**Background**

Integrators of machine-tending cells need a floor-standing six-axis industrial robot arm that can serve two machine tools from one place. They buy it from a catalogue and connect it to their own control cabinet. We are a machine builder. We have no permanent casting dies, and we can't grind gear teeth after hardening.

**Goals**

- Carry 10 kg, gripper included, with its centre of gravity up to 120 mm ahead of the tool flange and 50 mm off the flange's axis.
- Reach 2,032 mm from the waist axis to the wrist centre.
- Turn at least ±150° at the waist, roll ±160° at the forearm and bend ±100° at the wrist.
- Run at 100°/s or more on the first three axes, and at 240°/s or more on the last three.
- Return to a taught point within 0.1 mm.
- Hold its pose when the power fails, and still know the position of every axis after six months without power.
- Stop a runaway of any of the first three axes mechanically. Only small, replaceable pieces may be spoilt.

**Constraints**

- 400 arms a year.
- At most 250 kg, the limit of the usual workshop hoist.
- It stands on existing pedestals with a 420 mm square top and four M16 threads on a 310 mm square. The base may overhang the top only at the rear.
- The tool flange follows ISO 9409-1-40-4-M6.
- Drives and control stay in the cabinet, which supplies 200 V three-phase servo outputs, 24 V and 5 V. One connector at the rear of the base carries everything.
- The arm works in coolant mist and fine chips.

# The design

**What the long arm has to hold**

The shoulder decides the size of everything, so I start there. The reach splits into 182 mm from waist to shoulder, 790 mm of upper arm and 1,060 mm from elbow to wrist centre: 2,032 mm. For the masses I estimate 24 kg for the upper arm, 27 for the elbow, 6 for the forearm and 13 for the wrist. Stretched out level, with the load 120 mm ahead of the flange, J2 holds 9.81 × (24 × 0.40 + 27 × 0.82 + 6 × 1.24 + 13 × 1.74 + 10 × 2.07) = about 810 Nm.

A 3 kW servo gives 9.55 Nm. Through a 121:1 cycloidal reducer at 80% efficiency that is 920 Nm continuous, so the shoulder holds its load without a balancer. A spring or gas balancer would ease the motor, but it adds two pivots and a swept space beside the arm. I leave it out and accept a margin of 110 Nm.

That margin settles the materials. In ductile iron, the forearm's plain tube alone (95 mm outside, 7 mm wall, 459 mm long) would weigh about 4 kg more and add 48 Nm at J2. With the upper arm, elbow and fork in iron too, the margin is gone. Every casting beyond the shoulder is therefore A356 aluminium. Base and turret don't load J2, so they can be ductile iron. The forearm tube doesn't yield: J3's whole 1,029 Nm peak on its 39,700 mm³ section modulus makes 26 MPa, and a hard stop's 2,800 Nm makes 71, against about 165 MPa in T6, which the drawing must call for. Fatigue at the root's 2 mm fillet has to be worked out.

The other axes follow in the same way:

- **J1** carries no weight in its turning direction. About 146 kg·m² brought to 100°/s in 0.3 s needs 850 Nm, rotor not counted. The same 3 kW motor through 145:1 gives 980 Nm, limited by the reducer, and 2,450 Nm peak.
- **J3** holds some 280 Nm, against 412 Nm from a 1.5 kW motor and 126:1.
- **J4** sees at most about 25 Nm with the wrist bent square, against 51 Nm.
- **J5** needs 98 N × 0.229 m = 22 Nm, plus about 1 Nm for its own nose, against 28 Nm.
- **J6** needs 98 N × 0.05 m = 5 Nm, against 21 Nm.

J1 to J3 use cycloidal units whose own angular-contact bearings carry the arm. J4 to J6 use strain-wave units with crossed rollers, which are lighter. All six are bought, as are the servos with their brakes and absolute encoders.

I weigh moving the two wrist motors back to the elbow. They are 1.3 kg each and sit some 0.82 m beyond J3, so the move saves 2 × 1.3 × 9.81 × 0.82 = 21 Nm of J3's 412. It costs two concentric shafts through the forearm. The motors stay in the wrist fork, each with a 5 mm pitch toothed belt. J6's drive crosses the bending axis through a mitre pair, so bending J5 also turns J6, and the controller must correct for that.

**Getting wires past the turning joints**

At the waist, a motor on J1's axis would be the simplest drive, but it blocks the centre. The harness would then have to run round the outside, and 300° at a 150 mm radius is 785 mm of travelling loop. I take a hollow reducer and set the motor beside it. A 21-tooth pinion drives an 83-tooth gear, module 2, at 104 mm centres. Both are hobbed from quenched and tempered 42CrMo4, so no hardening follows that would call for grinding.

The harness stands on J1's axis and simply twists. Robot cable allows 360° a metre, so ±150° needs at least 417 mm of free length. I grip it low in the base and high on the turret's rib, 470 mm apart. That allows ±165° at 165 / 0.470 = 351° a metre. Nothing may grip in between, so a loose guard sleeve passes through an acetal bush in the waist cap.

J2 and J3 have their motors on the axis, and there the loom goes outside in a 40 mm conduit. It needs a 730 mm loop at the elbow to keep three diameters of bend radius. A 30° wedge under the upper clamp aims this loop away from the arm.

J4 rolls, so the wrist's leads go through its middle. The unit is hollow, and its 400 W motor lies above it and drives it by belt. A roll tube with a 27 mm bore passes the wrist's plugs with their leads on.

**A crash that ends in three pins**

Rubber alone can't stop a runaway. Each of the first three axes gets a replaceable steel piece that bends and so limits the blow: a 36 mm C45 post for J1, a mild-steel dog with a 30 mm neck for J2, and a mild-steel block with a 22 mm neck for J3. The rubber round them only cushions slow overruns.

The dog must still hold the drive. J2's peak of 2,770 Nm at 140 mm makes 19.8 kN. With a 36 mm lever that is 712 Nm, against 225 MPa × 30³ / 6 = 1,013 Nm for a fully plastic neck. Its skin yields from 596 Nm, so the lasting bend at full peak must be calculated before release, and J3's block needs the same sum. I estimate blows of up to 60 kN on J1 and J2 and 25 kN on J3. Deep sockets carry them into the castings.

**Made in sand, joined by friction**

At 400 a year and without permanent dies, the large pieces are sand castings with cores, 1.2° of draft, and stock only at the seats. The upper arm is a box with pockets over its hub screws. They hold the core in the mould and later let a key in. Reducer pilots centre the joints, dowels only clock them, and screw friction carries the torque. At the shoulder, with a friction of 0.15, 21 M10 screws at 21 kN give about 4,000 Nm against the 2,770 Nm peak. The elbow's nine M10 would give only about 1,190 Nm against 1,029, so steel plates under their heads let them be tightened to 45 kN, for about 2,550 Nm.

Brackets and motor plates are laser-cut steel. The wrist covers are vacuum-formed ABS, because they carry nothing.

Assembly runs from the waist outward. The J1 reducer goes up under the turret, and both go onto the base. The harness is clipped untwisted at J1's zero before the J1 motor closes the way to the upper clip. Then come the J2 drive and upper arm, the bench-built elbow, the forearm, the fork and then the wrist's drives. Slit grommets and divisible fittings let the looms go in with their plugs on. The connector plate draws out 120 mm to reach the backup cells, and either cell can be changed while the other holds the encoders.

**Held against the brief**

- **Payload and its offset:** met on continuous holding torque at every axis, by the estimated masses. J2 is the tightest, 810 of 920 Nm.
- **Reach:** met, 2,032 mm.
- **Angles:** met, with ±165° at the waist, ±180° in roll and ±115° in bend, against 150, 160 and 100.
- **Speeds:** met. At 3,000 rpm the axes run at 124, 149, 143, 270, 309 and 360°/s, against 100 and 240. J4's setting of 273°/s asks for about 1% more than 3,000 rpm and must come down to 270.
- **Repeatability of 0.1 mm:** to be tested.
- **Power failure:** every motor has a brake, and holding is to be tested. Six encoders draw 0.3 mA, so one 8.5 Ah cell lasts about 28,000 hours. Six months is met.
- **Runaway:** to be tested; the energies and blows are estimates.
- **Mass:** met, 208 of 250 kg.
- **Pedestal:** met. The foot is 370 mm square on a 420 mm top, and the cable box overhangs the top only at the rear.
- **Tool flange, supply and single connector:** met. The flange has four M6 on a 40 mm circle. Motors, brakes and encoders take 200, 24 and 5 V through 54 contacts, nine an axis.
- **400 a year:** sand patterns and bought drives suit it.
- **Coolant mist and chips:** gaskets, O-rings and lip seals are in place; to be tested. The base is open underneath and needs a gasket to the pedestal, which isn't in the model yet.

Some weak spots stay open. The harness has only 9° a metre of twist in hand, so it must be clipped at true zero. The elbow loop reaches about 460 mm out from the robot's middle plane, and the buyer has yet to confirm that the cell leaves room for it. After a J3 crash upward, the bent block leaves about 1° before the arm touches the conduit. That rests on an estimated bend, so the loop or the block must gain room. J4 and J6 have no hard stop, so J4's leads rely on limits in the buyer's controller, which he must agree to set. The raw edges of the castings must be broken by hand before painting.

design.py (build123d, millimetres) builds the pieces and their assembly, and ends with product, the parts list, where each made piece names the folder of its shop programs. Its other words: bodies: what moves as one, the first standing still; joins: how the copies of a body hold; joints: a tree, each at 0 in the pose drawn; couples: gears, screws, belts and cables; cables: drawn only; order: each copy with the way it comes from, and how far; show: about six seconds of the product at work; stands: false if it is held, hung or bolted down; mounted: what a wall, door or bench holds; carries: the load of its use; yearly: how many are made in a year; spec: the ratings, loads, sizes and flows of such a product; drives: what moves each axis; tools: tool points with their payload; tolerances: datums, sizes and fits that matter, by piece. Part 1 of 5:

FILE: design.py
"""Six-axis industrial arm: 10 kg payload, 2032 mm reach, 208 kg."""

import functools
import math
from typing import NamedTuple

from build123d import *


# ---------------------------------------------------------------- shop standards
PITCH = {3: 0.5, 4: 0.7, 5: 0.8, 6: 1, 8: 1.25, 10: 1.5, 12: 1.75, 25: 1.5, 32: 1.5}
TAP_DRILL = {3: 2.5, 4: 3.3, 5: 4.2, 6: 5, 8: 6.8, 10: 8.5, 12: 10.2, 25: 23.5, 32: 30.5}
CLEARANCE = {3: 3.4, 4: 4.5, 5: 5.5, 6: 6.6, 8: 9, 10: 11, 12: 13.5}
COUNTERBORE = {3: 6.5, 4: 8, 5: 10, 6: 11, 8: 15, 10: 18, 12: 20}
CAP_HEAD = {3: (5.5, 2.5), 4: (7, 3), 5: (8.5, 4), 6: (10, 5), 8: (13, 6), 10: (16, 8), 12: (18, 10)}  # head, key
BUTTON_HEAD = {3: (5.7, 2), 4: (7.6, 2.5), 5: (9.5, 3), 6: (10.5, 4)}
SLIP, PRESS, LEAD_IN = 0.04, 0.01, 0.5  # a pilot's play, a bearing seat's interference, the chamfer on both
DOWEL_SLOT = 1  # a bought reducer's pilot centres it and its dowel only clocks it, in a radial slot that is this much longer than wide
DRAFT, DRILL_POINT = 1.2, 140
GASKET, FOAM_GASKET = (1, 0.85), (1.5, 1)  # as cut, as squeezed
SEALING_RING = (8.2, 12, 1)  # DIN 7603 A, copper
STRETCH = 0.5  # a side, of a rubber sleeve on its steel core
CORD, GROOVE_WIDTH, GROOVE_DEPTH = 2, 2.7, 1.55  # O-rings
ZERO_PIN, ZERO_NOTCH = 6, (3, 1.5)  # at an axis's zero, a pin drops through both its H7 holes, or a key of that width into both its notches
TIE = (7.6, 1.5)  # a cable tie's width and thickness


class Holes(NamedTuple):
    """Like holes: "drill", "tap", "ream", or a flat "seat" for a screw's head. spots are their mouths."""
    kind: str
    d: float
    depth: float
    spots: list
    way: Vector
    through: bool = False

    def on(self, plane):
        return self._replace(spots=[plane.from_local_coords(s) for s in self.spots], way=plane.from_local_coords(self.way) - plane.origin)


def holes(kind, d, spots, start, end, through=False):
    """Holes along z, from start to end."""
    return Holes(kind, d, abs(end - start), [Vector(u, v, start) for u, v in spots], Vector(0, 0, math.copysign(1, end - start)), through)


class Bolts(NamedTuple):
    """Like screws along z: their heads bear at head, and their thread begins at face."""
    m: int
    length: float
    spots: list
    head: float
    face: float
    norm: str = "ISO4762"

    @property
    def way(self):
        return math.copysign(1, self.face - self.head)

    def clear(self, start=None, end=None):
        return holes("drill", CLEARANCE[self.m], self.spots, self.head if start is None else start, self.face if end is None else end, True)

    def seat(self, sunk):
        return holes("seat", COUNTERBORE[self.m], self.spots, self.head - self.way * sunk, self.head)

    def tapped(self, through=None):
        depth = through or math.ceil(self.length - abs(self.head - self.face) + 1.6 * PITCH[self.m])
        return holes("tap", self.m, self.spots, self.face, self.face + self.way * depth, bool(through))


class Plugs(NamedTuple):
    """Bolts that close ports along z. Their seat is sunk under the cast face and tapped to floor; ring is the sealing ring under the head."""
    m: int
    length: float
    spots: list
    seat: float
    floor: float
    sunk: float = 3
    ring: float = SEALING_RING[2]
    norm: str = "ISO4762"

    @property
    def way(self):
        return math.copysign(1, self.floor - self.seat)

    @property
    def head(self):
        return self.seat - self.way * self.ring

    def port(self, plane=Plane.XY):
        seat = holes("seat", COUNTERBORE[self.m], self.spots, self.seat - self.way * self.sunk, self.seat)
        return seat.on(plane), holes("tap", self.m, self.spots, self.seat, self.floor, True).on(plane)


class Dowel(NamedTuple):
    """A pin along z that clocks a joint, half on each side of face unless it is sunk deeper."""
    d: float
    length: float
    spot: tuple
    face: float

    def floor(self, way):
        return self.face + way * (self.length / 2 + 1)

    def hole(self, way, through=None):
        return holes("ream", self.d, [self.spot], self.face, self.face + way * through if through else self.floor(way), bool(through))

    def slot(self):
        return oval(DOWEL_SLOT, self.d, self.spot, math.degrees(math.atan2(self.spot[1], self.spot[0])))


class Round(NamedTuple):
    """A turned shape along z. Each side is z, (diameter, to z), (diameter, to z), ...; (from, to diameter, to z) is a cone."""
    outside: tuple
    inside: tuple = ()
    edge: float = LEAD_IN

    def section(self):
        """Its (radius, z) outline, with every square outer corner chamfered."""
        def side(steps):
            z, points = steps[0], []
            for *ds, to in steps[1:]:
                points += [p for p in ((ds[0] / 2, z), (ds[-1] / 2, to)) if p not in points[-1:]]
                z = to
            return points

        outer = side(self.outside)
        ring = outer + (side(self.inside) if self.inside else [(0, outer[0][1]), (0, outer[-1][1])])[::-1]
        points = []
        for a, b, c in zip(ring[-1:] + ring, ring, ring[1:] + ring[:1]):
            into, out = Vector(*b) - Vector(*a), Vector(*c) - Vector(*b)
            if b[0] > 0 and self.edge and into.normalized().cross(out.normalized()).Z > 0.999:
                size = min(self.edge, 0.4 * into.length, 0.4 * out.length)
                points += [tuple(Vector(*b) + way.normalized() * size)[:2] for way in (-into, out)]
            else:
                points.append(b)
        return points


class Bore(NamedTuple):
    """A stepped, machined bore along a plane's normal: its mouth, then (diameter, to z) inward. Each step has a lead-in."""
    plane: Plane
    mouth: float
    steps: tuple


def polar(radius, angle):
    return radius * math.cos(math.radians(angle)), radius * math.sin(math.radians(angle))


def circle(pcd, count, first=0):
    return [polar(pcd / 2, first + 360 * k / count) for k in range(count)]


def corners(x, y, centre=(0, 0)):
    return [(centre[0] + i * x, centre[1] + j * y) for i, j in ((1, 1), (-1, 1), (-1, -1), (1, -1))]


def clusters(radius, angles):
    """Three like groups, one of them on the arm's middle line."""
    return [polar(radius, 90 + 120 * k + a) for k in range(3) for a in angles]


# ---------------------------------------------------------------- axes and links
J2_X, J2_Z, ARM, LEAN = 182, 548, 790, 14.5
RISE, FOREARM, HAND = 128, 1052, 103
J3_X, J3_Z = J2_X - ARM * math.sin(math.radians(LEAN)), J2_Z + ARM * math.cos(math.radians(LEAN))
J4_Z, J5_X = J3_Z + RISE, J3_X + FOREARM

NEAR, AHEAD = Plane.XZ, Plane.YZ  # z toward -y; z toward +x
FAR = Plane((0, 0, 0), (-1, 0, 0), (0, 1, 0))  # z toward +y
BEHIND = Plane((0, 0, 0), (0, -1, 0), (-1, 0, 0))  # z toward -x


# ---------------------------------------------------------------- servo motors, to catalogue sizes
class Servo(NamedTuple):
    """Flange face at z = 0, shaft toward +z."""
    square: float
    flange: float
    stator: float
    brake: float
    cap: tuple  # the encoder's diameter and length
    pilot: tuple  # diameter, height
    pcd: float
    screw: int
    shaft: tuple  # diameter, length, shoulder diameter
    key: tuple  # width, how far it stands from the axis, length
    end_screw: int

    @property
    def spots(self):
        return circle(self.pcd, 4, 45)

    @property
    def length(self):
        return self.stator + self.brake + self.cap[1]


SERVO_3000 = Servo(130, 14, 200, 55, (80, 52), (110, 6), 145, 8, (22, 55, 28), (6, 13.5, 40), 6)
SERVO_1500 = Servo(110, 12, 130, 45, (76, 35), (95, 5), 130, 8, (19, 55, 25), (6, 12, 40), 6)
SERVO_400 = Servo(60, 7, 80, 33, (36, 20), (50, 2.5), 70, 5, (14, 30, 17), (5, 9, 20), 5)
SERVO_200 = SERVO_400._replace(stator=57)
SHOULDER = 0.5  # a motor's shaft shoulder stands this far above its pilot
KEYWAY, PLUG_NOSE = 0.3, 7  # room over a key; the depth of a motor's sockets
CAP_SCALLOP = (22, 10)  # in the main motors' encoder caps: diameter, depth
SPOUT = (14, 10)  # the small motors' plugs are angled, so that their leads stay down beside the motor and away from the belts: reach, height

# ---------------------------------------------------------------- base
FOOT, FOOT_HEIGHT, FOOT_CORNER, BASE_PARTING = 370, 20, 22, 6
CONE_FOOT, CONE_TOP, CONE_HEIGHT, BASE_TOP, DRUM = 336, 254, 212, 228, 250
BASE_WALL, BASE_ROOF, BASE_HOLE = 10, 206, 100
GUSSET_ANGLES, GUSSET, GUSSET_REACH, GUSSET_TOP = (30, 60, 120, 240, 300, 330), 12, 206, 118
BOX_BACK, BOX_WIDTH, BOX_TOP, BOX_RIM = 250, 200, 213, 14
BOX_WINDOW, BOX_MIDDLE = (150, 160), 110
ANCHOR_SEAT = holes("seat", 36, corners(155, 155), FOOT_HEIGHT + 1, FOOT_HEIGHT - 2)  # for M16, on a 310 square
ANCHOR_HOLES = holes("drill", 18, corners(155, 155), 0, FOOT_HEIGHT, True)
FOOT_DOWELS = holes("ream", 10, [(127, -172), (-127, 172)], 0, FOOT_HEIGHT, True)
# The hard stops are sized for a runaway at full speed, reach and load. The rubber cushions slow overruns; in a crash the post, dog or block bends, and is renewed.
# Its bending limits the blow to 60 kN on J1 and J2 and to 25 kN on J3. Sockets and dowels take that below yield, and the screws take none of it.
POST_X, POST_D, POST_PAD, POST_TOP, POST_CORE = -199, 54, 217, 272, 36
POST_FOOT, POST_BOSS, POST_RIB = 175, (78, 160), (12, 176)  # the socket's floor; its boss and cross rib in the box: width, underside
POST_SCREW = Bolts(8, 100, [(POST_X, 0)], POST_TOP - 9, POST_FOOT)
POST = Round((POST_FOOT, (POST_CORE - SLIP, POST_TOP)))
POST_SEAT, POST_HOLE = holes("seat", COUNTERBORE[8], [(0, 0)], POST_TOP, POST_SCREW.head), holes("drill", CLEARANCE[8], [(0, 0)], POST_TOP, POST_FOOT, True)
POST_BUFFER = Round((POST_PAD, (POST_D, POST_TOP)), (POST_PAD, (POST_CORE - 2 * STRETCH, POST_TOP)), 0)
J1_ZERO, J1_ZERO_PAD, J1_ZERO_EAR = (-124, 76), (22, 218), (20, 88, 312)  # the pad on the box: diameter, top; the turret's ear: width, reach, top
J1_ZERO_HOLE = holes("ream", ZERO_PIN, [J1_ZERO], J1_ZERO_PAD[1], J1_ZERO_PAD[1] - 8)

# connector plate and what it carries, in BEHIND
PLATE_SIZE, PLATE_SHEET = (190, 192), 5
PLATE_IN = BOX_BACK + GASKET[1]
PLATE_OUT = PLATE_IN + PLATE_SHEET
PLATE_SCREWS = Bolts(5, 12, corners(86, 86, (0, BOX_MIDDLE)) + corners(86, 40, (0, BOX_MIDDLE)), PLATE_OUT, BOX_BACK)
CONNECTOR_Z, CONNECTOR_CUT = 88, (35, 86)  # heavy-duty connector, size 16B
CONNECTOR_BODY, CONNECTOR_FLANGE, HOOD = (43, 93, 27), (43, 113, 5), (43, 104, 80, 82)  # HOOD: width, height, height at its end, length
CONNECTOR_SCREWS = Bolts(4, 10, corners(16, 51.5, (0, CONNECTOR_Z)), PLATE_IN, PLATE_OUT)  # from inside
BOARD, BOARD_AT, BOARD_HOLES, STANDOFF = (44, 96, 1.6), (50, BOX_MIDDLE), (17.5, 43.5), 10
BOARD_FACE, BOARD_CORNER, BOARD_DRILL = PLATE_OUT - STANDOFF, 2, 3.2
BOARD_SCREWS = Bolts(3, 6, corners(*BOARD_HOLES, BOARD_AT), BOARD_FACE - BOARD[2], BOARD_FACE, "ISO7380")
CELL, CELL_AT, CELL_PAD = (26, 50), (-48, BOX_MIDDLE), (3, 2)  # ER26500; the foam pad as cut and as squeezed
STRAP_SHEET, STRAP_WIDTH, STRAP_FOOT, STRAP_BEND = 1.5, 30, 18, 1.5
STRAP_HALF, STRAP_HEIGHT = CELL[0] + 0.5, CELL[0] + CELL_PAD[1]
STRAP_HOLE, STRAP_TAB = STRAP_HALF + STRAP_SHEET + 10, (18, CELL[1] / 2 + 0.4, 18)  # the tabs over the cells' ends: width, inner face, lower edge
STRAP_SCREWS = Bolts(4, 6, [(CELL_AT[0], CELL_AT[1] + k * STRAP_HOLE) for k in (-1, 1)], PLATE_IN - STRAP_SHEET, PLATE_IN, "ISO7380")
TERMINAL_SHEET, EARTH_BOSS = 1, (18, BASE_ROOF - 4)  # the boss under the base's roof: diameter, face
EARTH_SCREW = Bolts(5, 6, [(45, 175)], PLATE_IN - TERMINAL_SHEET, PLATE_IN, "ISO7380")
BASE_EARTH_SCREW = Bolts(5, 6, [(-100, 0)], EARTH_BOSS[1] - TERMINAL_SHEET, EARTH_BOSS[1], "ISO7380")
EARTH_SEAT = holes("seat", COUNTERBORE[12], BASE_EARTH_SCREW.spots, EARTH_BOSS[1] - 3, EARTH_BOSS[1])
SHELF_SHEET, SHELF_BEND, SHELF_END, SHELF_Y, SHELF_Z = 3, 3, -153, (-15, 32), (145, 175)  # the harness bracket, in the base's frame
SHELF_SCREWS = Bolts(5, 8, [(4, SHELF_Z[1] - 9), (-21, SHELF_Z[1] - 9)], PLATE_IN - SHELF_SHEET, PLATE_IN, "ISO7380")
# Slit rubber grommets grip each lead of the harness: behind the connector, and at the foot and the head of its riser through the waist
HARNESS_GROMMET, TRUNK_LANE, TRUNK_D = (52, 20), (-8.5, 0), 22  # diameter, thickness; the sleeve round the eight leads of J3 to J6
MAIN_LEADS, MAIN_LANES = (11, 6), ((7.5, 12.5), (17, 4.5))  # power and encoder; J1's lie toward +y and J2's toward -y
TIED_LANES = [(u, -(SERVO_3000.square + d) / 2) for u, d in zip((25, 14), MAIN_LEADS)]  # where a tie holds J2's on their motor's side
CLIP_BORE, CLIP_WALL, CLIP_WIDTH, CLIP_TAIL, CLIP_X, CLIP_Y = 50, 3, 20, 35, -165, -10  # DIN 3016, round each grommet, and the place of the connector's
CLIP_Z = SHELF_Z[0] - CLIP_WALL - CLIP_BORE / 2
CLIP_SCREW = Bolts(6, 16, [(CLIP_X, CLIP_Y + CLIP_TAIL)], SHELF_Z[0] - CLIP_WALL, SHELF_Z[0] + SHELF_SHEET)
RISER_FOOT, RISER_LENGTH, RISER_BOW, FOOT_BEND = 85, 470, 14, 41  # the riser stands free along J1's axis and takes all of its twist; the bow is its slack
FOOT_CLIP_Z, HEAD_CLIP_Z = RISER_FOOT - CLIP_WIDTH / 2, RISER_FOOT + RISER_LENGTH + CLIP_WIDTH / 2
HANGER_SHEET, HANGER_BEND, HANGER_WIDTH, HANGER_END = 5, 5, 20, 96  # it hangs from the roof, between two of the carrier's screws, and holds the foot's clip
HANGER_FACE, HANGER_BOTTOM = CLIP_BORE / 2 + CLIP_WALL, RISER_FOOT - CLIP_WIDTH
HANGER_SCREWS = Bolts(5, 12, [(-CLIP_TAIL, -56), (-CLIP_TAIL, -86)], BASE_ROOF - HANGER_SHEET, BASE_ROOF)
FOOT_CLIP_SCREW = CLIP_SCREW._replace(spots=[(-CLIP_TAIL, FOOT_CLIP_Z)], head=HANGER_FACE - CLIP_WALL, face=HANGER_FACE + HANGER_SHEET)  # in NEAR

# ---------------------------------------------------------------- J1: hollow cycloidal reducer, size 100C
RING_D, RING_BOTTOM, RING_TOP = 270, 290, 376
J1_RATIO, J1_CARRIER_D, J1_CARRIER_FACE, J1_SPIGOT, J1_HOLLOW = 36.75, 185, 224, (208, 8), 62
J1_CARRIER_SCREWS = Bolts(12, 35, circle(150, 9, 20), BASE_ROOF + 2, J1_CARRIER_FACE)
BASE_TOOLING = holes("drill", 6.6, circle(150, 3, 80), BASE_TOP, BASE_ROOF, True)  # they hold it on the fixture
J1_DOWEL = Dowel(10, 20, polar(75, 0), J1_CARRIER_FACE)
GEAR_MODULE, WHEEL_TEETH, PINION_TEETH, BACKLASH, J1_MOTOR_ANGLE = 2, 83, 21, 0.04, 75
J1_MOTOR_AT = polar(GEAR_MODULE * (WHEEL_TEETH + PINION_TEETH) / 2, J1_MOTOR_ANGLE)
J1_CASE_SCREWS = Bolts(10, 60, circle(231, 14, J1_MOTOR_ANGLE + 180 / 14), RING_BOTTOM - 45, RING_BOTTOM)
J1_MOTOR_FACE, J1_PAD, J1_PAD_BOTTOM, PINION_ROOM = 384, 136, 358, (52, 319)
J1_MOTOR_SCREWS = Bolts(8, 30, [(J1_MOTOR_AT[0] + u, J1_MOTOR_AT[1] + v) for u, v in SERVO_3000.spots], J1_MOTOR_FACE + SERVO_3000.flange, J1_MOTOR_FACE)
GEAR_ROOM, GEAR_ROOF = 188, 353
WHEEL_FACE, J1_INPUT_TOP, J1_INPUT_D, J1_INPUT_BORE = (329, 349), 332, 116, 66
WHEEL_BEARING, WAIST_SEAL = (80, 100, 10), (60, 80, 8)  # 6816; lip seal
WAIST_SEAL_AT = GEAR_ROOF + WHEEL_BEARING[2] + 2
WHEEL = Round((WHEEL_FACE[0], (GEAR_MODULE * (WHEEL_TEETH + 2), WHEEL_FACE[1]), (85, GEAR_ROOF), (WHEEL_BEARING[0] + PRESS, GEAR_ROOF + WHEEL_BEARING[2])),
              (WHEEL_FACE[0], (J1_INPUT_D, J1_INPUT_TOP), (J1_INPUT_BORE, GEAR_ROOF + WHEEL_BEARING[2])))
WHEEL_SCREWS = Bolts(6, 20, circle(102, 6), WHEEL_FACE[1] - 7, J1_INPUT_TOP)
WHEEL_TOOLING = holes("drill", 6.6, circle(136, 2, 90), *WHEEL_FACE, True)  # they hold it on the fixture
PINION_FACE = (33, SERVO_3000.shaft[1] + 0.5)  # along the motor's shaft
PINION = Round((SERVO_3000.pilot[1] + SHOULDER, (34, PINION_FACE[0]), (GEAR_MODULE * (PINION_TEETH + 2), PINION_FACE[1])),
               (SERVO_3000.pilot[1] + SHOULDER, (SERVO_3000.shaft[0], PINION_FACE[1])))
PINION_WASHER = (32, 3)
PINION_SCREW = Bolts(6, 16, [(0, 0)], PINION_FACE[1] + PINION_WASHER[1], SERVO_3000.shaft[1], "ISO7380")
TUBE_TOP, TUBE_BORE, TUBE_FLANGE = 376, 52, (92, 6)
TUBE_TIP, TUBE_TAPER = 56, 5  # the lead-in of DIN 3760 for the waist seal, which the tube enters blind and against its lip: diameter, length
WAIST_TUBE = Round((J1_CARRIER_FACE - TUBE_FLANGE[1], (TUBE_FLANGE[0], J1_CARRIER_FACE), (J1_HOLLOW - SLIP, J1_CARRIER_FACE + 10),
                    (WAIST_SEAL[0], TUBE_TOP - TUBE_TAPER), (WAIST_SEAL[0], TUBE_TIP, TUBE_TOP)),
                   (J1_CARRIER_FACE - TUBE_FLANGE[1], (TUBE_BORE, TUBE_TOP)), 1)
TUBE_SCREWS = Bolts(5, 16, circle(81, 4), J1_CARRIER_FACE - TUBE_FLANGE[1], J1_CARRIER_FACE)
WAIST_CAP, WAIST_HOLE, CAP_POCKET = (112, 64, 22), 46, (54, 18)  # it holds the bush that closes the waist and keeps the riser off the metal rims
WAIST_PAD = J1_MOTOR_FACE - 2  # as cast
WAIST_CAP_SCREWS = Bolts(6, 30, [(-47, 0), (47, 0)], WAIST_PAD + WAIST_CAP[2], WAIST_PAD)
GUARD_D, GUARD_END = 42, 215  # the riser's guard sleeve hangs from the head's grommet to just below the tube
BUSH_BORE, BUSH_FLARE, BUSH_PRESS = 43, (47, 6), 0.1  # the sleeve turns freely in it; each mouth's diameter and depth
BUSH_Z = (WAIST_PAD + 0.5, WAIST_PAD + CAP_POCKET[1])
WAIST_BUSH = Round((BUSH_Z[0], (CAP_POCKET[0] + BUSH_PRESS, BUSH_Z[1])),
                   (BUSH_Z[0], (BUSH_FLARE[0], BUSH_BORE, BUSH_Z[0] + BUSH_FLARE[1]), (BUSH_BORE, BUSH_Z[1] - BUSH_FLARE[1]), (BUSH_BORE, BUSH_FLARE[0], BUSH_Z[1])))
# J1's grease goes in at the base's port, rises through the reducer and leaves by the plugs over the centre gear; the ring's port shows its level
J1_PLUGS = Plugs(8, 12, [(-30, -78), (-74, 30)], RING_TOP - 2.5, GEAR_ROOF)
DRAIN_ANGLE, DRAIN_Z, DRAIN_RADIUS, DRAIN_D, DRAIN_RING, PORT_THREAD = 120, 216, 75, 6, 10, 14
DRAIN_AT, DRAIN_PLANE = polar(DRAIN_RADIUS, DRAIN_ANGLE), Plane((0, 0, DRAIN_Z), (0, 0, 1), (*polar(1, DRAIN_ANGLE), 0))
DRAIN_PLUG = Plugs(8, 10, [(0, 0)], DRUM / 2 - 1, DRAIN_RADIUS, ring=0, norm="ISO4026")
DRAIN_RISER = holes("drill", DRAIN_D, [DRAIN_AT], J1_CARRIER_FACE, DRAIN_Z - 4)
DRAIN_PORT = [holes(kind, d, DRAIN_PLUG.spots, DRUM / 2 + 2, end).on(DRAIN_PLANE) for kind, d, end in (("drill", TAP_DRILL[8], DRAIN_RADIUS + 0.5), ("tap", 8, DRUM / 2 - PORT_THREAD))]
LEVEL_PLUG = DRAIN_PLUG._replace(spots=[(14, 332)], seat=RING_D / 2 - 2, floor=GEAR_ROOM / 2 - 4)
LEVEL_PORT = [holes(kind, d, LEVEL_PLUG.spots, RING_D / 2, end).on(NEAR) for kind, d, end in (("drill", TAP_DRILL[8], LEVEL_PLUG.floor), ("tap", 8, RING_D / 2 - PORT_THREAD))]

# ---------------------------------------------------------------- turret; outlines are (x, z)
BARREL_D, BARREL_BACK = 234, 10
RIB_Y = (24, 54)
RIB_OUTLINE = [(-112, 370), (-112, 430), (99, 630), (J2_X, J2_Z), (150, 370), (74, 370), (74, 425), (40, 498), (-48, 421), (-48, 370)]
HEAD_CLIP_AT = (10, CLIP_BORE / 2 + CLIP_WALL - RIB_Y[0])  # the clip at the riser's head lies on the rib's far face, in front of J1's motor
HEAD_CLIP_SCREW = CLIP_SCREW._replace(spots=[(HEAD_CLIP_AT[0] + CLIP_TAIL, HEAD_CLIP_Z)], head=RIB_Y[0] - CLIP_WALL, face=RIB_Y[0])  # in NEAR
STRUT_OUTLINE = [(90, 368), (90, 490), (J2_X, J2_Z), (258, 460), (219, 422), (184, 384), (179, 352), (110, 352)]
FRONT_STOP = [(219, 422), (237, 396), (202, 376), (184, 402)]
REAR_STOP = [(38, 562), (18, 531), (58, 514), (62, 558)]
FRONT_GUSSET, GUSSET_SLOPE = [(135, 406), (198, 388), (212, 412), (138, 424)], 13  # a ramp behind the front stop
STOP_HEIGHT, STOP_FILLET = 72, 3  # the dog strikes each stop within 20 of its root, at 150 MPa at most
LUG_BOSS, LUG_BOSS_WIDTH = [(125, RING_BOTTOM - 2), (158, RING_BOTTOM - 2), (165, 356), (125, 356)], 52
LUG_PAD = (112, 158, 118, 312)  # the boss's wide foot: from x, to x, width, top
LUG_SIDE = [(129, 56), (156, 56), (156, 27), (194, 14)]  # (x, y); its flanks meet the post's buffer
LUG_HEIGHT = 28  # deep enough to overlap the post by 10
LUG_SCREWS = Bolts(10, 35, [(143, -20), (143, 20)], RING_BOTTOM - 17, RING_BOTTOM)
LUG_DOWELS = [Dowel(12, 32, (143, y), RING_BOTTOM) for y in (-43, 43)]
SIDE_BOSS_X, SIDE_BOSS_Z, SIDE_BOSS_D, SIDE_FACE, SIDE_RIB = 78, 305, 27, 136, 16
SIDE_HOLES = holes("tap", 12, [(-SIDE_BOSS_X, SIDE_BOSS_Z), (SIDE_BOSS_X, SIDE_BOSS_Z)], SIDE_FACE, SIDE_FACE - 18)
RING_TOOLING = holes("drill", 6.6, [polar(122, J1_MOTOR_ANGLE + 360 / 14 * k) for k in (4, 8)], RING_TOP, RING_BOTTOM, True)  # for the fixtures
RIB_TOOLING = holes("drill", 6.6, [(-80, 425), (125, 425)], RIB_Y[1], -BARREL_BACK, True).on(NEAR)
BRACKET_PAD, BRACKET_FACE = (-102, -58, 92), 388  # from x, to x, how far toward -y
BRACKET_SHEET, BRACKET_BEND, BRACKET_X, BRACKET_Y, BRACKET_TOP = 3, 3, (-112, -58), (-132, -62), 466
BRACKET_SCREWS = Bolts(6, 12, [(-92, -74), (-70, -74)], BRACKET_FACE + BRACKET_SHEET, BRACKET_FACE)
CONDUIT_D, CONDUIT_START = 40, (-100, 436)  # (y, z) of the fitting on the bracket
FITTING = (32, 24, 50, 36)  # M32 x 1.5: thread, bore, across flats, length
BRACKET_HOLE, BRACKET_CORNER = FITTING[0] + 0.5, 20


# ---------------------------------------------------------------- J2 and J3: solid cycloidal reducers, along NEAR's z
class Cycloidal(NamedTuple):
    ratio: int
    seat: float  # where the case's flange lies on its housing
    flange: tuple  # diameter, thickness
    spigot: tuple  # diameter, length
    nose: float
    carrier: float
    case_screws: Bolts
    output_screws: Bolts
    dowel: Dowel
    motor: Servo
    motor_face: float
    gear: float  # the input gear's hub


ARM_FACE, ARM_LIP, ARM_INNER, ARM_PARTING, ARM_FLOOR = 104, 101, 106, 122, 128
J3_CLUSTER, HUB_WASHER = (42, 24), (24, 4)  # radius, angle from screw to screw; a steel plate under each cluster lets its screws take 45 kN: width, thickness
J2 = Cycloidal(121, 58, (226, 24), (186, 22), 186, 166, Bolts(8, 40, circle(210, 16), 82, 58),
               Bolts(10, 35, clusters(66, (-32, -16, 0, 16, 32)) + clusters(49, (-20, 20)), ARM_FLOOR - 3, ARM_FACE),
               Dowel(10, 20, polar(66, 270), ARM_FACE), SERVO_3000, -14, 38)
J3 = Cycloidal(126, 70, (159, 18), (130, 22), 134, 116, Bolts(6, 30, circle(147, 16, 11.25), 88, 70),
               Bolts(10, 35, clusters(J3_CLUSTER[0], (-J3_CLUSTER[1], 0, J3_CLUSTER[1])), ARM_FLOOR - 3, ARM_FACE),
               Dowel(8, 20, polar(42, 270), ARM_FACE), SERVO_1500, -3, 34)
J2_MOTOR_SCREWS, J3_MOTOR_SCREWS = (Bolts(8, 30, j.motor.spots, j.motor_face - j.motor.flange, j.motor_face) for j in (J2, J3))
J2_ROOM, J3_ROOM = (168, 12), (112, 22)  # grease rooms: diameter, floor
J2_PLUG = Plugs(8, 12, [(J2_X, -24)], J2_Z + BARREL_D / 2 - 2, J2_Z + J2_ROOM[0] / 2 - 1)

# ---------------------------------------------------------------- upper arm: z along it, from J2
ARM_ROWS = [(0, 96, 176, 9), (80, 92, 183, 17), (135, 85, 185, 27), (240, 71, 184, 30), (345, 62, 181, 29), (450, 58, 178, 28),
            (555, 59, 175, 28), (660, 66, 172, 25), (725, 72, 168, 15), (ARM, 74, 162, 8)]  # z, half width, outer face, chamfer
ARM_WALL, ARM_EDGE, ARM_SECTIONS = 10, 5, 15
SHOULDER_POCKET, ELBOW_POCKET = (81, [(76, 95), (52, 130)]), (61, [(57, -75), (36, -118)])  # radius, and the outline toward the arm's middle
HUB_DISC, HUB_DISC_HEIGHT, HUB_PAD = (152, 104), 2, 8  # machined faces under the bolts; the pad's rim round each carrier
HOLLOW_DEPTH, SHOULDER_STEP = 6, 192  # each pocket's floor steps down beyond its hub; the diameter of the shoulder's step
SHOULDER_HOLLOW, ELBOW_HOLLOW = [(73, 50), (72, 93), (49, 126)], [(21, -78), (54, -57), (53, -74), (33, -114)]
HUB_RELIEF, HUB_RING = (40, 6), 54  # grease room over each input gear, and the O-ring between it and the screws
HUB_PLUG = Plugs(8, 12, [(0, 0)], ARM_FLOOR - 1, ARM_FACE + HUB_RELIEF[1], 1)
ARM_LUG = [(-60, 750), (-109, 724), (-60, 668)]
J2_ZERO, J3_ZERO, ZERO_BOSS = (-57, 105), (-32, -82), 22  # from each axis, with the arm upright and the forearm level
CLAMP, CLAMP_PADS = (92, 30, 24), ((171, 188), (653, 199))  # length, width, height of a half; each pad's z and face
CLAMP_TILTS = (0, 30)  # the upper pad is a wedge that aims the conduit away from the arm, into its loop
CLAMP_PLANES = [Plane(NEAR.location * Location((0, z, face), (tilt, 0, 0))) for (z, face), tilt in zip(CLAMP_PADS, CLAMP_TILTS)]
CLAMP_EAR = 15
CLAMP_SCREWS = Bolts(6, 50, [(-35, 0), (35, 0)], CLAMP[2] + CLAMP_EAR, 0)
# J2's dog is a mild-steel pin. Its neck holds the drive's peak, and bends some 9 mm at 45 to 60 kN to take a runaway's 420 J
# Its shank lies in a pillar that ties the arm's two walls together, and bears on it at 170 MPa at most
DOG_AT, DOG_NECK, DOG_SHANK, DOG_TIP, DOG_FLOOR, DOG_PILLAR, DOG_BUFFER = (0, 140), 30, 40, 60, 172, 60, 44
DOG_ROOT = ARM_FACE - 2
DOG = Round((DOG_TIP, (DOG_NECK, DOG_ROOT), (DOG_NECK, DOG_SHANK - SLIP, DOG_ROOT + 5), (DOG_SHANK - SLIP, DOG_FLOOR)))
DOG_SCREW = Bolts(6, 20, [(0, 0)], DOG_FLOOR + 6, DOG_FLOOR)  # from the outer face; a bent dog is knocked out through its hole
J2_BUFFER = Round((DOG_TIP, (DOG_BUFFER, DOG_ROOT)), (DOG_TIP, (DOG_NECK - 2 * STRETCH, DOG_ROOT)), 0)

# ---------------------------------------------------------------- belts: HTD 5M, 10 wide
# Each is tensioned by sliding its motor's plate, and changed under its cover.
# For J4's, the couplers are parted, the motor is drawn back 20 mm, and the belt passes over the loosened shelf.
BELT_PITCH, BELT_WIDTH, BELT_BACK, PITCH_LINE = 5, 10, 1.7, 0.57
TOOTH_GROOVE = (2.2, 1.6, 6, 0.5)  # a pulley's groove: depth, radius of its floor, flare of each flank in degrees, radius at the rim
SMALL_TEETH, J4_TEETH, J5_TEETH = 24, 32, 28
J4_CENTRES, J5_CENTRES, J6_CENTRES = 69.7, 267.5, 195  # for belts of 280, 665 and 510
PULLEY_FLANGE, PULLEY_BACK, PULLEY_FACE = (48, 2), 16, (18.5, SERVO_200.shaft[1] + 0.5)  # along the motor's shaft
BELT_FROM = sum(PULLEY_FACE) / 2 - BELT_WIDTH / 2
PULLEY_SCREW = Bolts(5, 12, [(0, 0)], PULLEY_FACE[1] + PULLEY_FLANGE[1], SERVO_200.shaft[1], "ISO7380")
MOTOR_PLATE, PLATE_SLOTS, SLOT_TRAVEL = (66, 90, 5), (19, 38), 5
SMALL_MOTOR_SCREWS = Bolts(5, 12, SERVO_200.spots, -SERVO_200.flange, 0)


def tip_diameter(teeth):
    return round(teeth * BELT_PITCH / math.pi - 2 * PITCH_LINE, 2)


PULLEY_HUB = SERVO_200.pilot[1] + SHOULDER
SMALL_PULLEY = Round((PULLEY_HUB, (24, PULLEY_BACK), (PULLEY_FLANGE[0], PULLEY_FACE[0]), (tip_diameter(SMALL_TEETH), PULLEY_FACE[1])), (PULLEY_HUB, (SERVO_200.shaft[0], PULLEY_FACE[1])))
J5_PULLEY = Round((PULLEY_BACK, (PULLEY_FLANGE[0] + 2, PULLEY_FACE[0]), (tip_diameter(J5_TEETH), PULLEY_FACE[1])), (PULLEY_BACK, (SERVO_200.shaft[0], PULLEY_FACE[1])))

# ---------------------------------------------------------------- elbow, about J3
ELBOW_X, ELBOW_Z, ELBOW_HALF, ELBOW_CORNER = (-72, 116), (57, 249), 62, 20
ELBOW_WALL, ELBOW_RIM, ELBOW_OPENING = 9, 14, (96, 152, 10, (0, 162))  # the opening: width, height, corner, middle
ELBOW_MIDDLE = sum(ELBOW_Z) / 2
ELBOW_BARREL, NOSE_D, NOSE_X, NOSE_HOLE = 168, 144, (96, 148), 88
ELBOW_WEB, ELBOW_WEB_WIDTH = [(73, -38), (127, 47), (127, 75), (0, 75), (0, 0)], 50
TOP_PADS, TOP_PAD = (-15, 73), (24, 84, 260)  # length, width, top
TOP_HOLES = holes("tap", 8, [(x, y) for x in TOP_PADS for y in (-28, 28)], TOP_PAD[2], TOP_PAD[2] - 12)
SIGHT_LUG = (134, 229, 32)  # front, top, width
SIGHT_PLUG = Plugs(10, 16, [(0, 213)], SIGHT_LUG[0] - 1, ELBOW_X[1] - ELBOW_WALL - 1, ring=0)  # opens on the motor's pulley, to see it turn
TOP_EAR, TOP_EAR_WIDTH = [(-70, 240), (-70, 257), (-62, 257), (-48, 240)], 30
J4_PORT, J4_PORT_BOSS = (124, 96), (28, 72)
J4_PLUG = Plugs(8, 12, [J4_PORT], J4_PORT_BOSS[1] - 3, 22, 4, ring=0)  # opens on the dry room behind J4's unit, to look for weeping grease
J3_PLUG = Plugs(8, 12, [(34, 0)], ELBOW_BARREL / 2 - 3, J3_ROOM[0] / 2 - 1, 4)
BUFFER_ANGLE, BUFFER_PAD, BUFFER_FACE = 48, (87, 133, 70), 77  # the pedestal: from radius, to radius, width
BUFFER = [(89, 0), (100, -19), (124, -17), (124, 25), (89, 18)]  # x outward from J3; the long flank lies flat on the arm's lug, the facet on the arm's front
BUFFER_SLAB, BUFFER_CORNER = 25, 7
BUFFER_PLANE = Plane(NEAR.location * Rot(0, 0, BUFFER_ANGLE))
# J3's block is a mild-steel pin. Its neck holds the drive's peak, and bends some 4 mm at 19 to 25 kN to take a runaway's 70 J
# Its shank goes through the pedestal into a boss inside the box, and bears on them at 160 MPa at most
BLOCK_AT, BLOCK_NECK, BLOCK_SHANK, BLOCK_FLOOR, BLOCK_BOSS = (108, 6), 22, 32, 27, (54, 19)  # the boss: diameter, end
BLOCK = Round((BLOCK_FLOOR, (BLOCK_SHANK - SLIP, BUFFER_FACE - 5), (BLOCK_SHANK - SLIP, BLOCK_NECK, BUFFER_FACE), (BLOCK_NECK, BUFFER_FACE + 2 * BUFFER_SLAB)))
BLOCK_GROOVE = (BLOCK_SHANK - 1, 56, 64)  # for the set screw: diameter, from, to
BLOCK_SCREW_PLANE = Plane(BUFFER_PLANE.from_local_coords((*BLOCK_AT, sum(BLOCK_GROOVE[1:]) / 2)), BUFFER_PLANE.x_dir, -BUFFER_PLANE.y_dir)
BLOCK_SCREW = Plugs(8, 20, [(0, 0)], BLOCK_GROOVE[0] / 2 + 20, 0, ring=0, norm="ISO4026")
INLET_AT, INLET_BOSS, BOSS_FACE = (10, 192), 56, 66  # the conduit's way in
OUTLET_AT, OUTLET_BOSS, OUTLET_FACE = (-28, 135), 58, NOSE_D / 2 - 2  # the way out for J3's leads
GLAND = (32, 24, 38, 24)  # M32 x 1.5: thread, bore, across flats, length
USER_BOSS = (14, 65)  # two pairs on the near side, for the user's clamps: diameter, face
USER_HOLES = holes("tap", 5, [(-23, 110), (5, 110), (72, 162), (72, 182)], USER_BOSS[1], USER_BOSS[1] - 7)
COVER_DEPTH, COVER_WALL, COVER_EDGE, COVER_CROWN, GASKET_RIM = 25, 5, 9, (120, 152), 10
COVER_FACE = GASKET[1] - ELBOW_X[0]  # in BEHIND
COVER_SCREWS = Bolts(4, 20, [(y, ELBOW_MIDDLE + z) for y in (-54.5, 54.5) for z in (-58, 0, 58)], COVER_FACE + 12, -ELBOW_X[0])
# A shelf behind the cover carries the couplers of J3, J5 and J6, and the clip that keeps J4's twist off them
# Power and encoder couplers differ in size and insert, and each axis has its own key, so that no plug enters a wrong socket.
COUPLERS, COUPLER_X, COUPLER_KEYS = ((16, 52), (12, 44)), -34, {3: "A", 5: "B", 6: "C"}  # power and encoder: diameter, length
TRAY_SHEET, TRAY_Z, TRAY_END, TIE_SLOT = 3, (73, 90), 42, (8, 4)  # its leg's lower edge, its underside; a tie holds each stack of three couplers, through the slot
TRAY_WIDTH = 2 * (COUPLERS[0][0] + COUPLERS[1][0]) + TIE_SLOT[1]
COUPLER_STACKS = [side * (TRAY_WIDTH / 2 - d) for side, (d, _) in zip((-1, 1), COUPLERS)]
TRAY_SCREWS = Bolts(4, 10, [(y, 79) for y in (-13, 13)], TRAY_SHEET - ELBOW_X[0], -ELBOW_X[0], "ISO7380")  # in BEHIND
LEAD_CLIP, LEAD_CLIP_AT = (14, 2, 12), (35, 0)  # DIN 3016: bore, wall, width
LEAD_CLIP_Z = TRAY_Z[1] + TRAY_SHEET + LEAD_CLIP[1] + LEAD_CLIP[0] / 2
LEAD_CLIP_SCREW = Bolts(4, 6, [(LEAD_CLIP_AT[0], LEAD_CLIP_AT[1] + 15)], TRAY_Z[1] + TRAY_SHEET + LEAD_CLIP[1], TRAY_Z[1] + TRAY_SHEET, "ISO7380")

# ---------------------------------------------------------------- J4: hollow strain-wave unit, size 32, along the forearm from above J3
# Its own crossed roller centres the gear and carries the forearm: 205 Nm at rest, 850 at J3's peak and 2800 at a hard stop, against a static rating of 3630.
# At that blow the worst screw of case or hub takes 7 kN, of 10 kN preload. Two ball bearings in the unit carry the input shaft and the belt's pull.
J4_RATIO, J4_CASE, J4_PILOT = 50, (142, NOSE_X[1], 189), (110, NOSE_X[1] - 10)  # case: d, from, to; its pilot: d, from
J4_OUTPUT, J4_SPIGOT, J4_INPUT = (115, 197), (85, 3), (45, 36, 125, 189)  # output: d, face; its spigot: d, height; input: d, bore, from, to
J4_CASE_SCREWS = Bolts(6, 55, circle(130, 12, 15), J4_CASE[2], J4_CASE[1])
J4_MOTOR_FACE, LEDGE_BOSS, LEDGE_GAP = 68, 16, 33
J4_PLATE_SCREWS = Bolts(5, 16, corners(*PLATE_SLOTS[::-1], (0, J4_CENTRES)), J4_MOTOR_FACE, J4_MOTOR_FACE + MOTOR_PLATE[2])
J4_BELT_FACE = [J4_MOTOR_FACE + z for z in PULLEY_FACE]
J4_PULLEY = Round((J4_BELT_FACE[0], (tip_diameter(J4_TEETH), J4_BELT_FACE[1]), (57, J4_BELT_FACE[1] + 2.5), (52, J4_INPUT[2] + 4)),
                  (J4_BELT_FACE[0], (J4_INPUT[1] - 2, J4_INPUT[2]), (J4_INPUT[0], J4_INPUT[2] + 4)))
J4_PULLEY_SCREWS = Bolts(3, 45, circle(40.5, 8, 180 / J4_TEETH), J4_BELT_FACE[0], J4_INPUT[2])  # each under a tooth
# A plug in the far wall opens over the middle of the belt's free span, for a tension gauge
GAUGE_BOSS = (28, 72)  # diameter, face
GAUGE_PLUG = Plugs(12, 16, [(-sum(J4_BELT_FACE) / 2, RISE + 32)], GAUGE_BOSS[1] - 3, ELBOW_HALF - ELBOW_WALL, ring=0)  # in FAR
ROOT_D, HUB_FLANGE, ROOT, ROOT_PILOT = 136, J4_OUTPUT[1], (213, 231), 84
ROLL_TUBE_D, ROLL_TUBE_BORE, ROLL_TUBE_SEAT = 32, 27, 209  # the wrist's angled plugs pass it with their leads on

HUB = Round((HUB_FLANGE, (ROOT_D, ROOT[0]), (ROOT_PILOT - SLIP, ROOT[0] + 4)),
            (HUB_FLANGE, (J4_SPIGOT[0], HUB_FLANGE + J4_SPIGOT[1] + 0.5), (ROLL_TUBE_D, ROLL_TUBE_SEAT), (54, ROOT[0] + 4)))
HUB_SCREWS = Bolts(5, 20, circle(100, 16, 11.25), ROOT[0] - 6, HUB_FLANGE)
ROLL_TUBE = Round((80, (ROLL_TUBE_D - SLIP, ROLL_TUBE_SEAT), (52, ROLL_TUBE_SEAT + 4)), (80, (ROLL_TUBE_BORE, ROLL_TUBE_SEAT + 4)), 0.8)
ROLL_TUBE_SCREWS = Bolts(3, 10, circle(43, 3, 90), ROLL_TUBE_SEAT + 4, ROLL_TUBE_SEAT)
# The pointer's foot fits a slot in the hub's rim, and its blade reaches back over the unit's case to the notch in the elbow's nose
POINTER, POINTER_FLAT, POINTER_TOP = (153, 209, 26, 3), 64, 75  # from, to, width, the blade's thickness; the slot's floor
POINTER_SCREWS = Bolts(3, 16, [((HUB_FLANGE + POINTER[1]) / 2, v) for v in (-7, 7)], POINTER_TOP, POINTER_FLAT, "ISO7380")
POINTER_NOTCH, NOSE_NOTCH = (POINTER[0] - 3, POINTER[0] + 5), (NOSE_X[1] + 3, NOSE_X[1] - 6, NOSE_D / 2)  # from, to; top

# ---------------------------------------------------------------- forearm
TUBE_D, TUBE_WALL, TUBE_END, FIN, FIN_END = 95, 7, 690, 11, 535
ROOT_SCREWS = Bolts(6, 30, [polar(58, 90 * k + a) for k in range(4) for a in (24, 45, 66)], ROOT[1] - 1, ROOT[0])
ROOT_DOWEL = Dowel(6, 16, polar(58, 90), ROOT[0])
SEAT_CUTTER, SEAT_PATH = 50, (75, 26, 64)  # the scallop under the root's screws: radius, from and to angle
END_WALL, END_BORE, END_PILOT = 22, 48, (56, 4)
FORK_SCREWS = Bolts(8, 60, corners(25, 25), TUBE_END + 41, TUBE_END)  # from the motors' bay, where a key reaches them with the covers off
FORK_DOWEL = Dowel(6, 16, polar(37, 90), TUBE_END)

# ---------------------------------------------------------------- wrist fork, about the wrist's centre
OVAL, OVAL_R, FORK_HALF, FORK_RIM = 285, 68, 68, 12
SLOT_HALF, SLOT_END, SLOT_CORNER = 41, -148, 10
SLOT_CAST, SLOT_FACES = 42.5, -48  # the slot's half width as cast, and from where on the cheeks are milled
CHEEK, SEAT, SEAT_D, MOTOR_ROOM = 50, 55, 106, (-335, -158)
NECK, NECK_HOLE = TUBE_END - FOREARM, END_BORE - 4
NECK_BOSS, NECK_SEAT = 18, FORK_SCREWS.head - FOREARM  # under the heads of the fork's screws
DRIVER_HOLES, BLANK_HEAD = holes("drill", 9, FORK_SCREWS.spots, SLOT_END, MOTOR_ROOM[1], True), (12, 1.5)  # in line with them, for a straight driver, and plugged
TILT_STOP, TILT_BUFFER = Dowel(10, 100, (-59, 0), 0), 22  # a spring pin across the slot in a tight acetal sleeve, which the nose meets both ways
J3_LEADS, SMALL_LEADS = (8, 5), (6, 5)  # power and encoder, of J3 and of J4 to J6
GROMMET, GROMMET_D, GROMMET_LANES, GROMMET_RISE, GROMMET_SLIT = (NECK + 7, 12), NECK_HOLE + 2, (5, 13), 8, 0.6  # from x, thickness; it grips the wrist's leads
LID_R, LID_SHEET, LID_WALL, LID_DOME, LID_TOP, LID_EDGE = 67, 3, 2.4, (55.5, 50), 96, 6
LID_FACE = FORK_HALF + FOAM_GASKET[1]
LID_SPOTS = [(-OVAL / 2 + k * 81, z) for k in (-1.5, -0.5, 0.5, 1.5) for z in (-62, 62)] + [(62, 0), (-OVAL - 62, 0)]
NEAR_LID_SCREWS = Bolts(4, 10, LID_SPOTS, LID_FACE + LID_WALL, FORK_HALF, "ISO7380")
FAR_LID_SCREWS = NEAR_LID_SCREWS._replace(spots=[(-x, z) for x, z in LID_SPOTS])
J5_PLATE_SCREWS = Bolts(5, 16, corners(*PLATE_SLOTS, (J5_CENTRES, 0)), SEAT + MOTOR_PLATE[2], SEAT)  # in FAR
J6_PLATE_SCREWS = J5_PLATE_SCREWS._replace(spots=corners(*PLATE_SLOTS, (-J6_CENTRES, 0)))  # in NEAR
LEDGE = (58, 12, 14)  # a motor's rail: length, width, depth

# ---------------------------------------------------------------- J5: strain-wave unit, size 20, in FAR
TILT_D, TILT_HALF, TILT_NOSE, TILT_FRONT, TILT_BORE = 88, 39, 82, 52, 44
J5_RATIO, J5_SPIGOT, J5_FLANGE, J5_OUTPUT = 50, 72, (93, 10), (54, TILT_HALF - 3)
J5_CASE_SCREWS = Bolts(5, 20, circle(82, 8, 22.5), SEAT + J5_FLANGE[1], SEAT)
TILT_FLOOR, DOWEL_PRESS = 8, 0.02  # the gear room's floor, which J5's output is screwed to; the interference of the dowel in it (P7)
J5_OUTPUT_SCREWS = Bolts(5, 16, circle(32, 6), J5_OUTPUT[1] - TILT_FLOOR, J5_OUTPUT[1])
J5_DOWEL = Dowel(4, 12, polar(19, 90), J5_OUTPUT[1])  # pressed into the bare housing until it is flush inside, so that its tip passes the fork's cheek
J5_DOWEL_SEAT = J5_DOWEL.hole(-1, TILT_FLOOR)._replace(d=J5_DOWEL.d - DOWEL_PRESS)
TILT_PLUGS = holes("tap", 6, [(0, 0)], TILT_D / 2, TILT_BORE / 2 - 1, True)  # grease inlet on top, outlet below
TILT_RING, TRUNNION_RING, J6_RING = 45, 40.5, 61  # O-rings of the gear room: under J5's output, round the trunnion's spigot, on both faces of J6's flange

# the near trunnion with J6's cross shaft, in NEAR
CHEEK_BEARING, SHAFT_BEARING, SHAFT_COLLAR, BEARING_LIP = (65, 85, 10), (17, 26, 5), 20, 23  # 6813; 6803
CHEEK_FLOAT = 0.5  # J5's unit locates the wrist; the cheek bearing's outer ring may slide so far each way
CHEEK_AT, CROSS_SEAL, CROSS_SEAL_AT = SEAT - CHEEK_FLOAT - CHEEK_BEARING[2], (SHAFT_COLLAR, SHAFT_BEARING[1], 4), 43  # a lip seal between the shaft's bearings
MITRE_MODULE, MITRE_TEETH, MITRE_FACE, MITRE_BACK, MITRE_HUB, MITRE_BORE, MITRE_PIN = 1.5, 20, 7, 30, 24, 10, (3, 24.5)  # the pin's d and z
CROSS_BEARINGS, CIRCLIP = (33, SEAT - SHAFT_BEARING[2]), (27.2, 1.2, 1.3)  # DIN 472 for a 26 bore: groove, thickness, groove's width
TRUNNION_TOP = SEAT + 6
TRUNNION = Round((MITRE_BACK + 1, (TILT_BORE - SLIP, TILT_HALF), (CHEEK_BEARING[0] + PRESS, SEAT - CHEEK_FLOAT), (70, TRUNNION_TOP)),
                 (MITRE_BACK + 1, (BEARING_LIP, CROSS_BEARINGS[0]), (SHAFT_BEARING[1], TRUNNION_TOP)))
TRUNNION_SCREWS = Bolts(4, 30, circle(54, 4, 45), TRUNNION_TOP, TILT_HALF)
TRUNNION_GROOVE = (TILT_BORE - 2 * GROOVE_DEPTH, 33.5, 33.5 + GROOVE_WIDTH)  # diameter, from, to
BEARING_CAP = (78, 104, 3)
CAP_SCREWS = Bolts(4, 10, circle(95, 4, 45), SEAT + BEARING_CAP[2], SEAT)
CROSS_SHAFT = Round((12, (MITRE_BORE - SLIP / 2, MITRE_BACK), (SHAFT_BEARING[0] + PRESS, CROSS_BEARINGS[0] + SHAFT_BEARING[2]), (SHAFT_COLLAR, CROSS_BEARINGS[1]),
                     (SHAFT_BEARING[0] + PRESS, SEAT + PULLEY_HUB), (SERVO_200.shaft[0] - SLIP / 2, SEAT + SERVO_200.shaft[1])))
CROSS_KEY = (5, 9, 20, SEAT + 17)  # DIN 6885 A: width, how far it stands from the axis, length, middle

# ---------------------------------------------------------------- J6: strain-wave unit, size 17, in AHEAD
J6_RATIO, J6_SPIGOT, J6_FLANGE, J6_NOSE, J6_OUTPUT = 50, (60, 48), (79, 62), (56, 78), (48, 86)  # diameter, z
INPUT_BEARINGS, SLEEVE_BORE, SLEEVE_FLANGE, INPUT_END = (32, J6_SPIGOT[1] - SHAFT_BEARING[2]), 40, 3, 63
INPUT_SLEEVE = Round((MITRE_BACK + 0.5, (SLEEVE_BORE - SLIP, J6_SPIGOT[1] - SLEEVE_FLANGE), (J6_SPIGOT[0] - 1, J6_SPIGOT[1])),
                     (MITRE_BACK + 0.5, (BEARING_LIP, INPUT_BEARINGS[0]), (SHAFT_BEARING[1], J6_SPIGOT[1])))
INPUT_SHAFT = Round((12, (MITRE_BORE - SLIP / 2, MITRE_BACK), (SHAFT_BEARING[0] + PRESS, INPUT_BEARINGS[0] + SHAFT_BEARING[2]), (SHAFT_COLLAR, INPUT_BEARINGS[1]),
                     (SHAFT_BEARING[0] + PRESS, J6_SPIGOT[1] + 1), (MITRE_BORE - SLIP / 2, INPUT_END)))
INPUT_KEY = (3, 6.2, 10, 56.5)
GENERATOR_SCREW = Bolts(4, 10, [(0, 0)], INPUT_END + 3, INPUT_END)  # it draws the wave generator's hub against the shaft's shoulder
OUTPUT_PLUG = Plugs(10, 10, [(0, 0)], J6_OUTPUT[1] - 1, GENERATOR_SCREW.head + 5, ring=0, norm="ISO4026")  # it closes the screw's way in
NOSE_SEAL = (48, 56, 4)
NOSE_CAP = Round((J6_FLANGE[1], (80, 70), (80, 62, 83.5)), (J6_FLANGE[1], (J6_NOSE[0], J6_NOSE[1] + NOSE_SEAL[2]), (50, 83.5)))
NOSE_SCREWS = Bolts(4, 30, circle(71, 8, 22.5), 73, TILT_FRONT)
# ISO 9409-1-40-4-M6
TOOL_FLANGE = Round((84.5, (56, HAND - 6), (50 - SLIP / 2, HAND)), (84.5, (J6_OUTPUT[0], J6_OUTPUT[1]), (12, HAND - 6), (25, HAND)))
TOOL_HOLES = holes("tap", 6, circle(40, 4, 45), HAND, J6_OUTPUT[1], True)
TOOL_DOWEL = Dowel(6, 16, polar(20, 90), J6_OUTPUT[1])
FLANGE_SCREWS = Bolts(3, 20, circle(37, 8, 22.5), HAND - 6, J6_OUTPUT[1])


# ================================================================ features
def turn(points, plane=Plane.XY, mode=Mode.ADD):
    """Revolves a (radius, z) outline about the plane's normal."""
    with BuildSketch(Plane(plane.origin, plane.x_dir, -plane.y_dir)) as outline:
        Polygon(*points, align=None)
    return revolve(outline.sketch, Axis(plane.origin, plane.z_dir), mode=mode)


def disc(d, start, end, plane=Plane.XY, at=(0, 0), mode=Mode.ADD):
    low = plane.shift_origin(plane.from_local_coords((*at, 0))).offset(min(start, end))
    add(Solid.make_cylinder(d / 2, abs(end - start), low), mode=mode)


def polygon(points, radius=0):
    with BuildSketch() as outline:
        Polygon(*(points if sum(a[0] * b[1] - a[1] * b[0] for a, b in zip(points, points[1:] + points[:1])) > 0 else points[::-1]), align=None)
        if radius:
            fillet(outline.vertices(), radius)
    return outline.sketch


def rectangle(width, height, radius=0, at=(0, 0)):
    return polygon(corners(width / 2, height / 2, at), radius)


def oval(length, d, at=(0, 0), angle=0):
    """A circle of diameter d, drawn out by length."""
    with BuildSketch() as outline:
        with Locations(at):
            SlotCenterToCenter(length, d, rotation=angle) if length else Circle(d / 2)
    return outline.sketch


def prism(sketch, start, end, plane=Plane.XY, draft=0, edge=0, mode=Mode.ADD):
    """Extrudes a sketch along the plane's normal; it narrows toward end by the draft, and its far edge is rounded."""
    face = (plane.offset(start) * sketch).face()
    body = extrude(face, abs(end - start), dir=plane.z_dir * (end - start), taper=draft, mode=Mode.PRIVATE).solid()
    if edge:
        body = body.fillet(edge, body.faces().sort_by(Axis(plane.origin, plane.z_dir * (end - start)))[-1].edges())
    if mode != Mode.PRIVATE:
        add(body, mode=mode)
    return body


def blend(part, radius):
    """Rounds the inside corner where the last feature meets a casting."""
    fillet(part.edges(Select.NEW), radius)


def hole_outline(group):
    r, depth, point = group.d / 2, group.depth, 1 / math.tan(math.radians(DRILL_POINT / 2))
    if group.through or group.kind == "seat":
        return [(0, 0), (r, 0), (r, depth), (0, depth)]
    core, floor = drilled(group)
    return [(0, 0), (r, 0), *([(r, depth), (core / 2, depth)] if floor > depth else []), (core / 2, floor), (0, floor + core / 2 * point)]


def drilled(group):
    """The drill's diameter and its full depth under a tap or reamer."""
    if group.kind == "tap":
        return TAP_DRILL[group.d], group.depth + 2.5 * PITCH[group.d]
    return (round(group.d - 0.2, 1), group.depth + 1) if group.kind == "ream" else (group.d, group.depth)


def drill(*groups):
    for group in groups:
        tool = turn(hole_outline(group), mode=Mode.PRIVATE)
        add([Plane(spot, z_dir=group.way).location * tool for spot in group.spots], mode=Mode.SUBTRACT)


def bore(*bores):
    for plane, mouth, steps in bores:
        way, z, points = math.copysign(1, steps[0][1] - mouth), mouth, [(0, mouth)]
        for d, to in steps:
            points += [(d / 2 + LEAD_IN, z), (d / 2, z + way * LEAD_IN), (d / 2, to)]
            z = to
        turn(points + [(0, z)], plane, Mode.SUBTRACT)


def moved(plane, u, v, w=0):
    return Plane(plane.from_local_coords((u, v, w)), plane.x_dir, plane.z_dir)


def keyway(width, reach, start, end):
    prism(rectangle(reach + KEYWAY, width, at=((reach + KEYWAY) / 2, 0)), start, end, mode=Mode.SUBTRACT)


def key_outline(width, length, middle):
    return oval(length - width, width, (0, middle), 90)


def ring_groove(bore_d, face, way, plane=Plane.XY):
    """The groove for an O-ring of that bore, in a face at z = face; way points into the metal."""
    middle = (bore_d + CORD) / 2
    turn(corners(GROOVE_WIDTH / 2, GROOVE_DEPTH / 2, (middle, face + way * GROOVE_DEPTH / 2)), plane, Mode.SUBTRACT)


def flank(radius, teeth, module, backlash):
    """Half the angle that an involute tooth of 20 degrees takes at that radius."""
    pitch, pressure = module * teeth / 2, math.radians(20)
    roll = math.acos(min(pitch * math.cos(pressure) / radius, 1))
    return math.degrees((math.pi * module - 2 * backlash) / (4 * pitch) + math.tan(pressure) - pressure - math.tan(roll) + roll)


def tooth_gaps(teeth):
    """The gaps of a spur gear with a tooth on +x."""
    pitch, step = GEAR_MODULE * teeth / 2, 180 / teeth
    root, base = pitch - 1.25 * GEAR_MODULE, pitch * math.cos(math.radians(20))
    low, high = max(root, base), pitch + GEAR_MODULE + 0.3
    side = [polar(r, step - flank(r, teeth, GEAR_MODULE, BACKLASH)) for r in (low, (2 * low + high) / 3, high)]
    foot = polar(root, step - flank(low, teeth, GEAR_MODULE, BACKLASH))
    with BuildSketch() as gap:
        with BuildLine():
            for way in (1, -1):
                ThreePointArc(*[(x, way * y) for x, y in side])
                if base > root:
                    Line((foot[0], way * foot[1]), (side[0][0], way * side[0][1]))
            for x, y in (foot, side[-1]):
                Line((x, y), (x, -y))
        make_face()
    return [gap.sketch.rotate(Axis.Z, step * (2 * k + 1)) for k in range(teeth)]


def groove_side(teeth, inset=0):
    """The +y side of a groove on +x, that far into the gap: the floor's centre, the flank's ends, the rim's centre and the rim's end."""
    (depth, floor, flare, rim), tip = TOOTH_GROOVE, tip_diameter(teeth) / 2
    centre, along, across = Vector(tip - depth + floor, 0), Vector(*polar(1, flare)), Vector(*polar(1, 90 + flare))
    beside = centre + across * (floor + rim)
    length = math.sqrt(beside.dot(along) ** 2 - beside.length ** 2 + (tip - rim) ** 2) - beside.dot(along)
    foot, corner = centre + across * (floor - inset), beside + along * length
    return centre, foot, foot + along * length, corner, corner + corner.normalized() * (rim + inset)
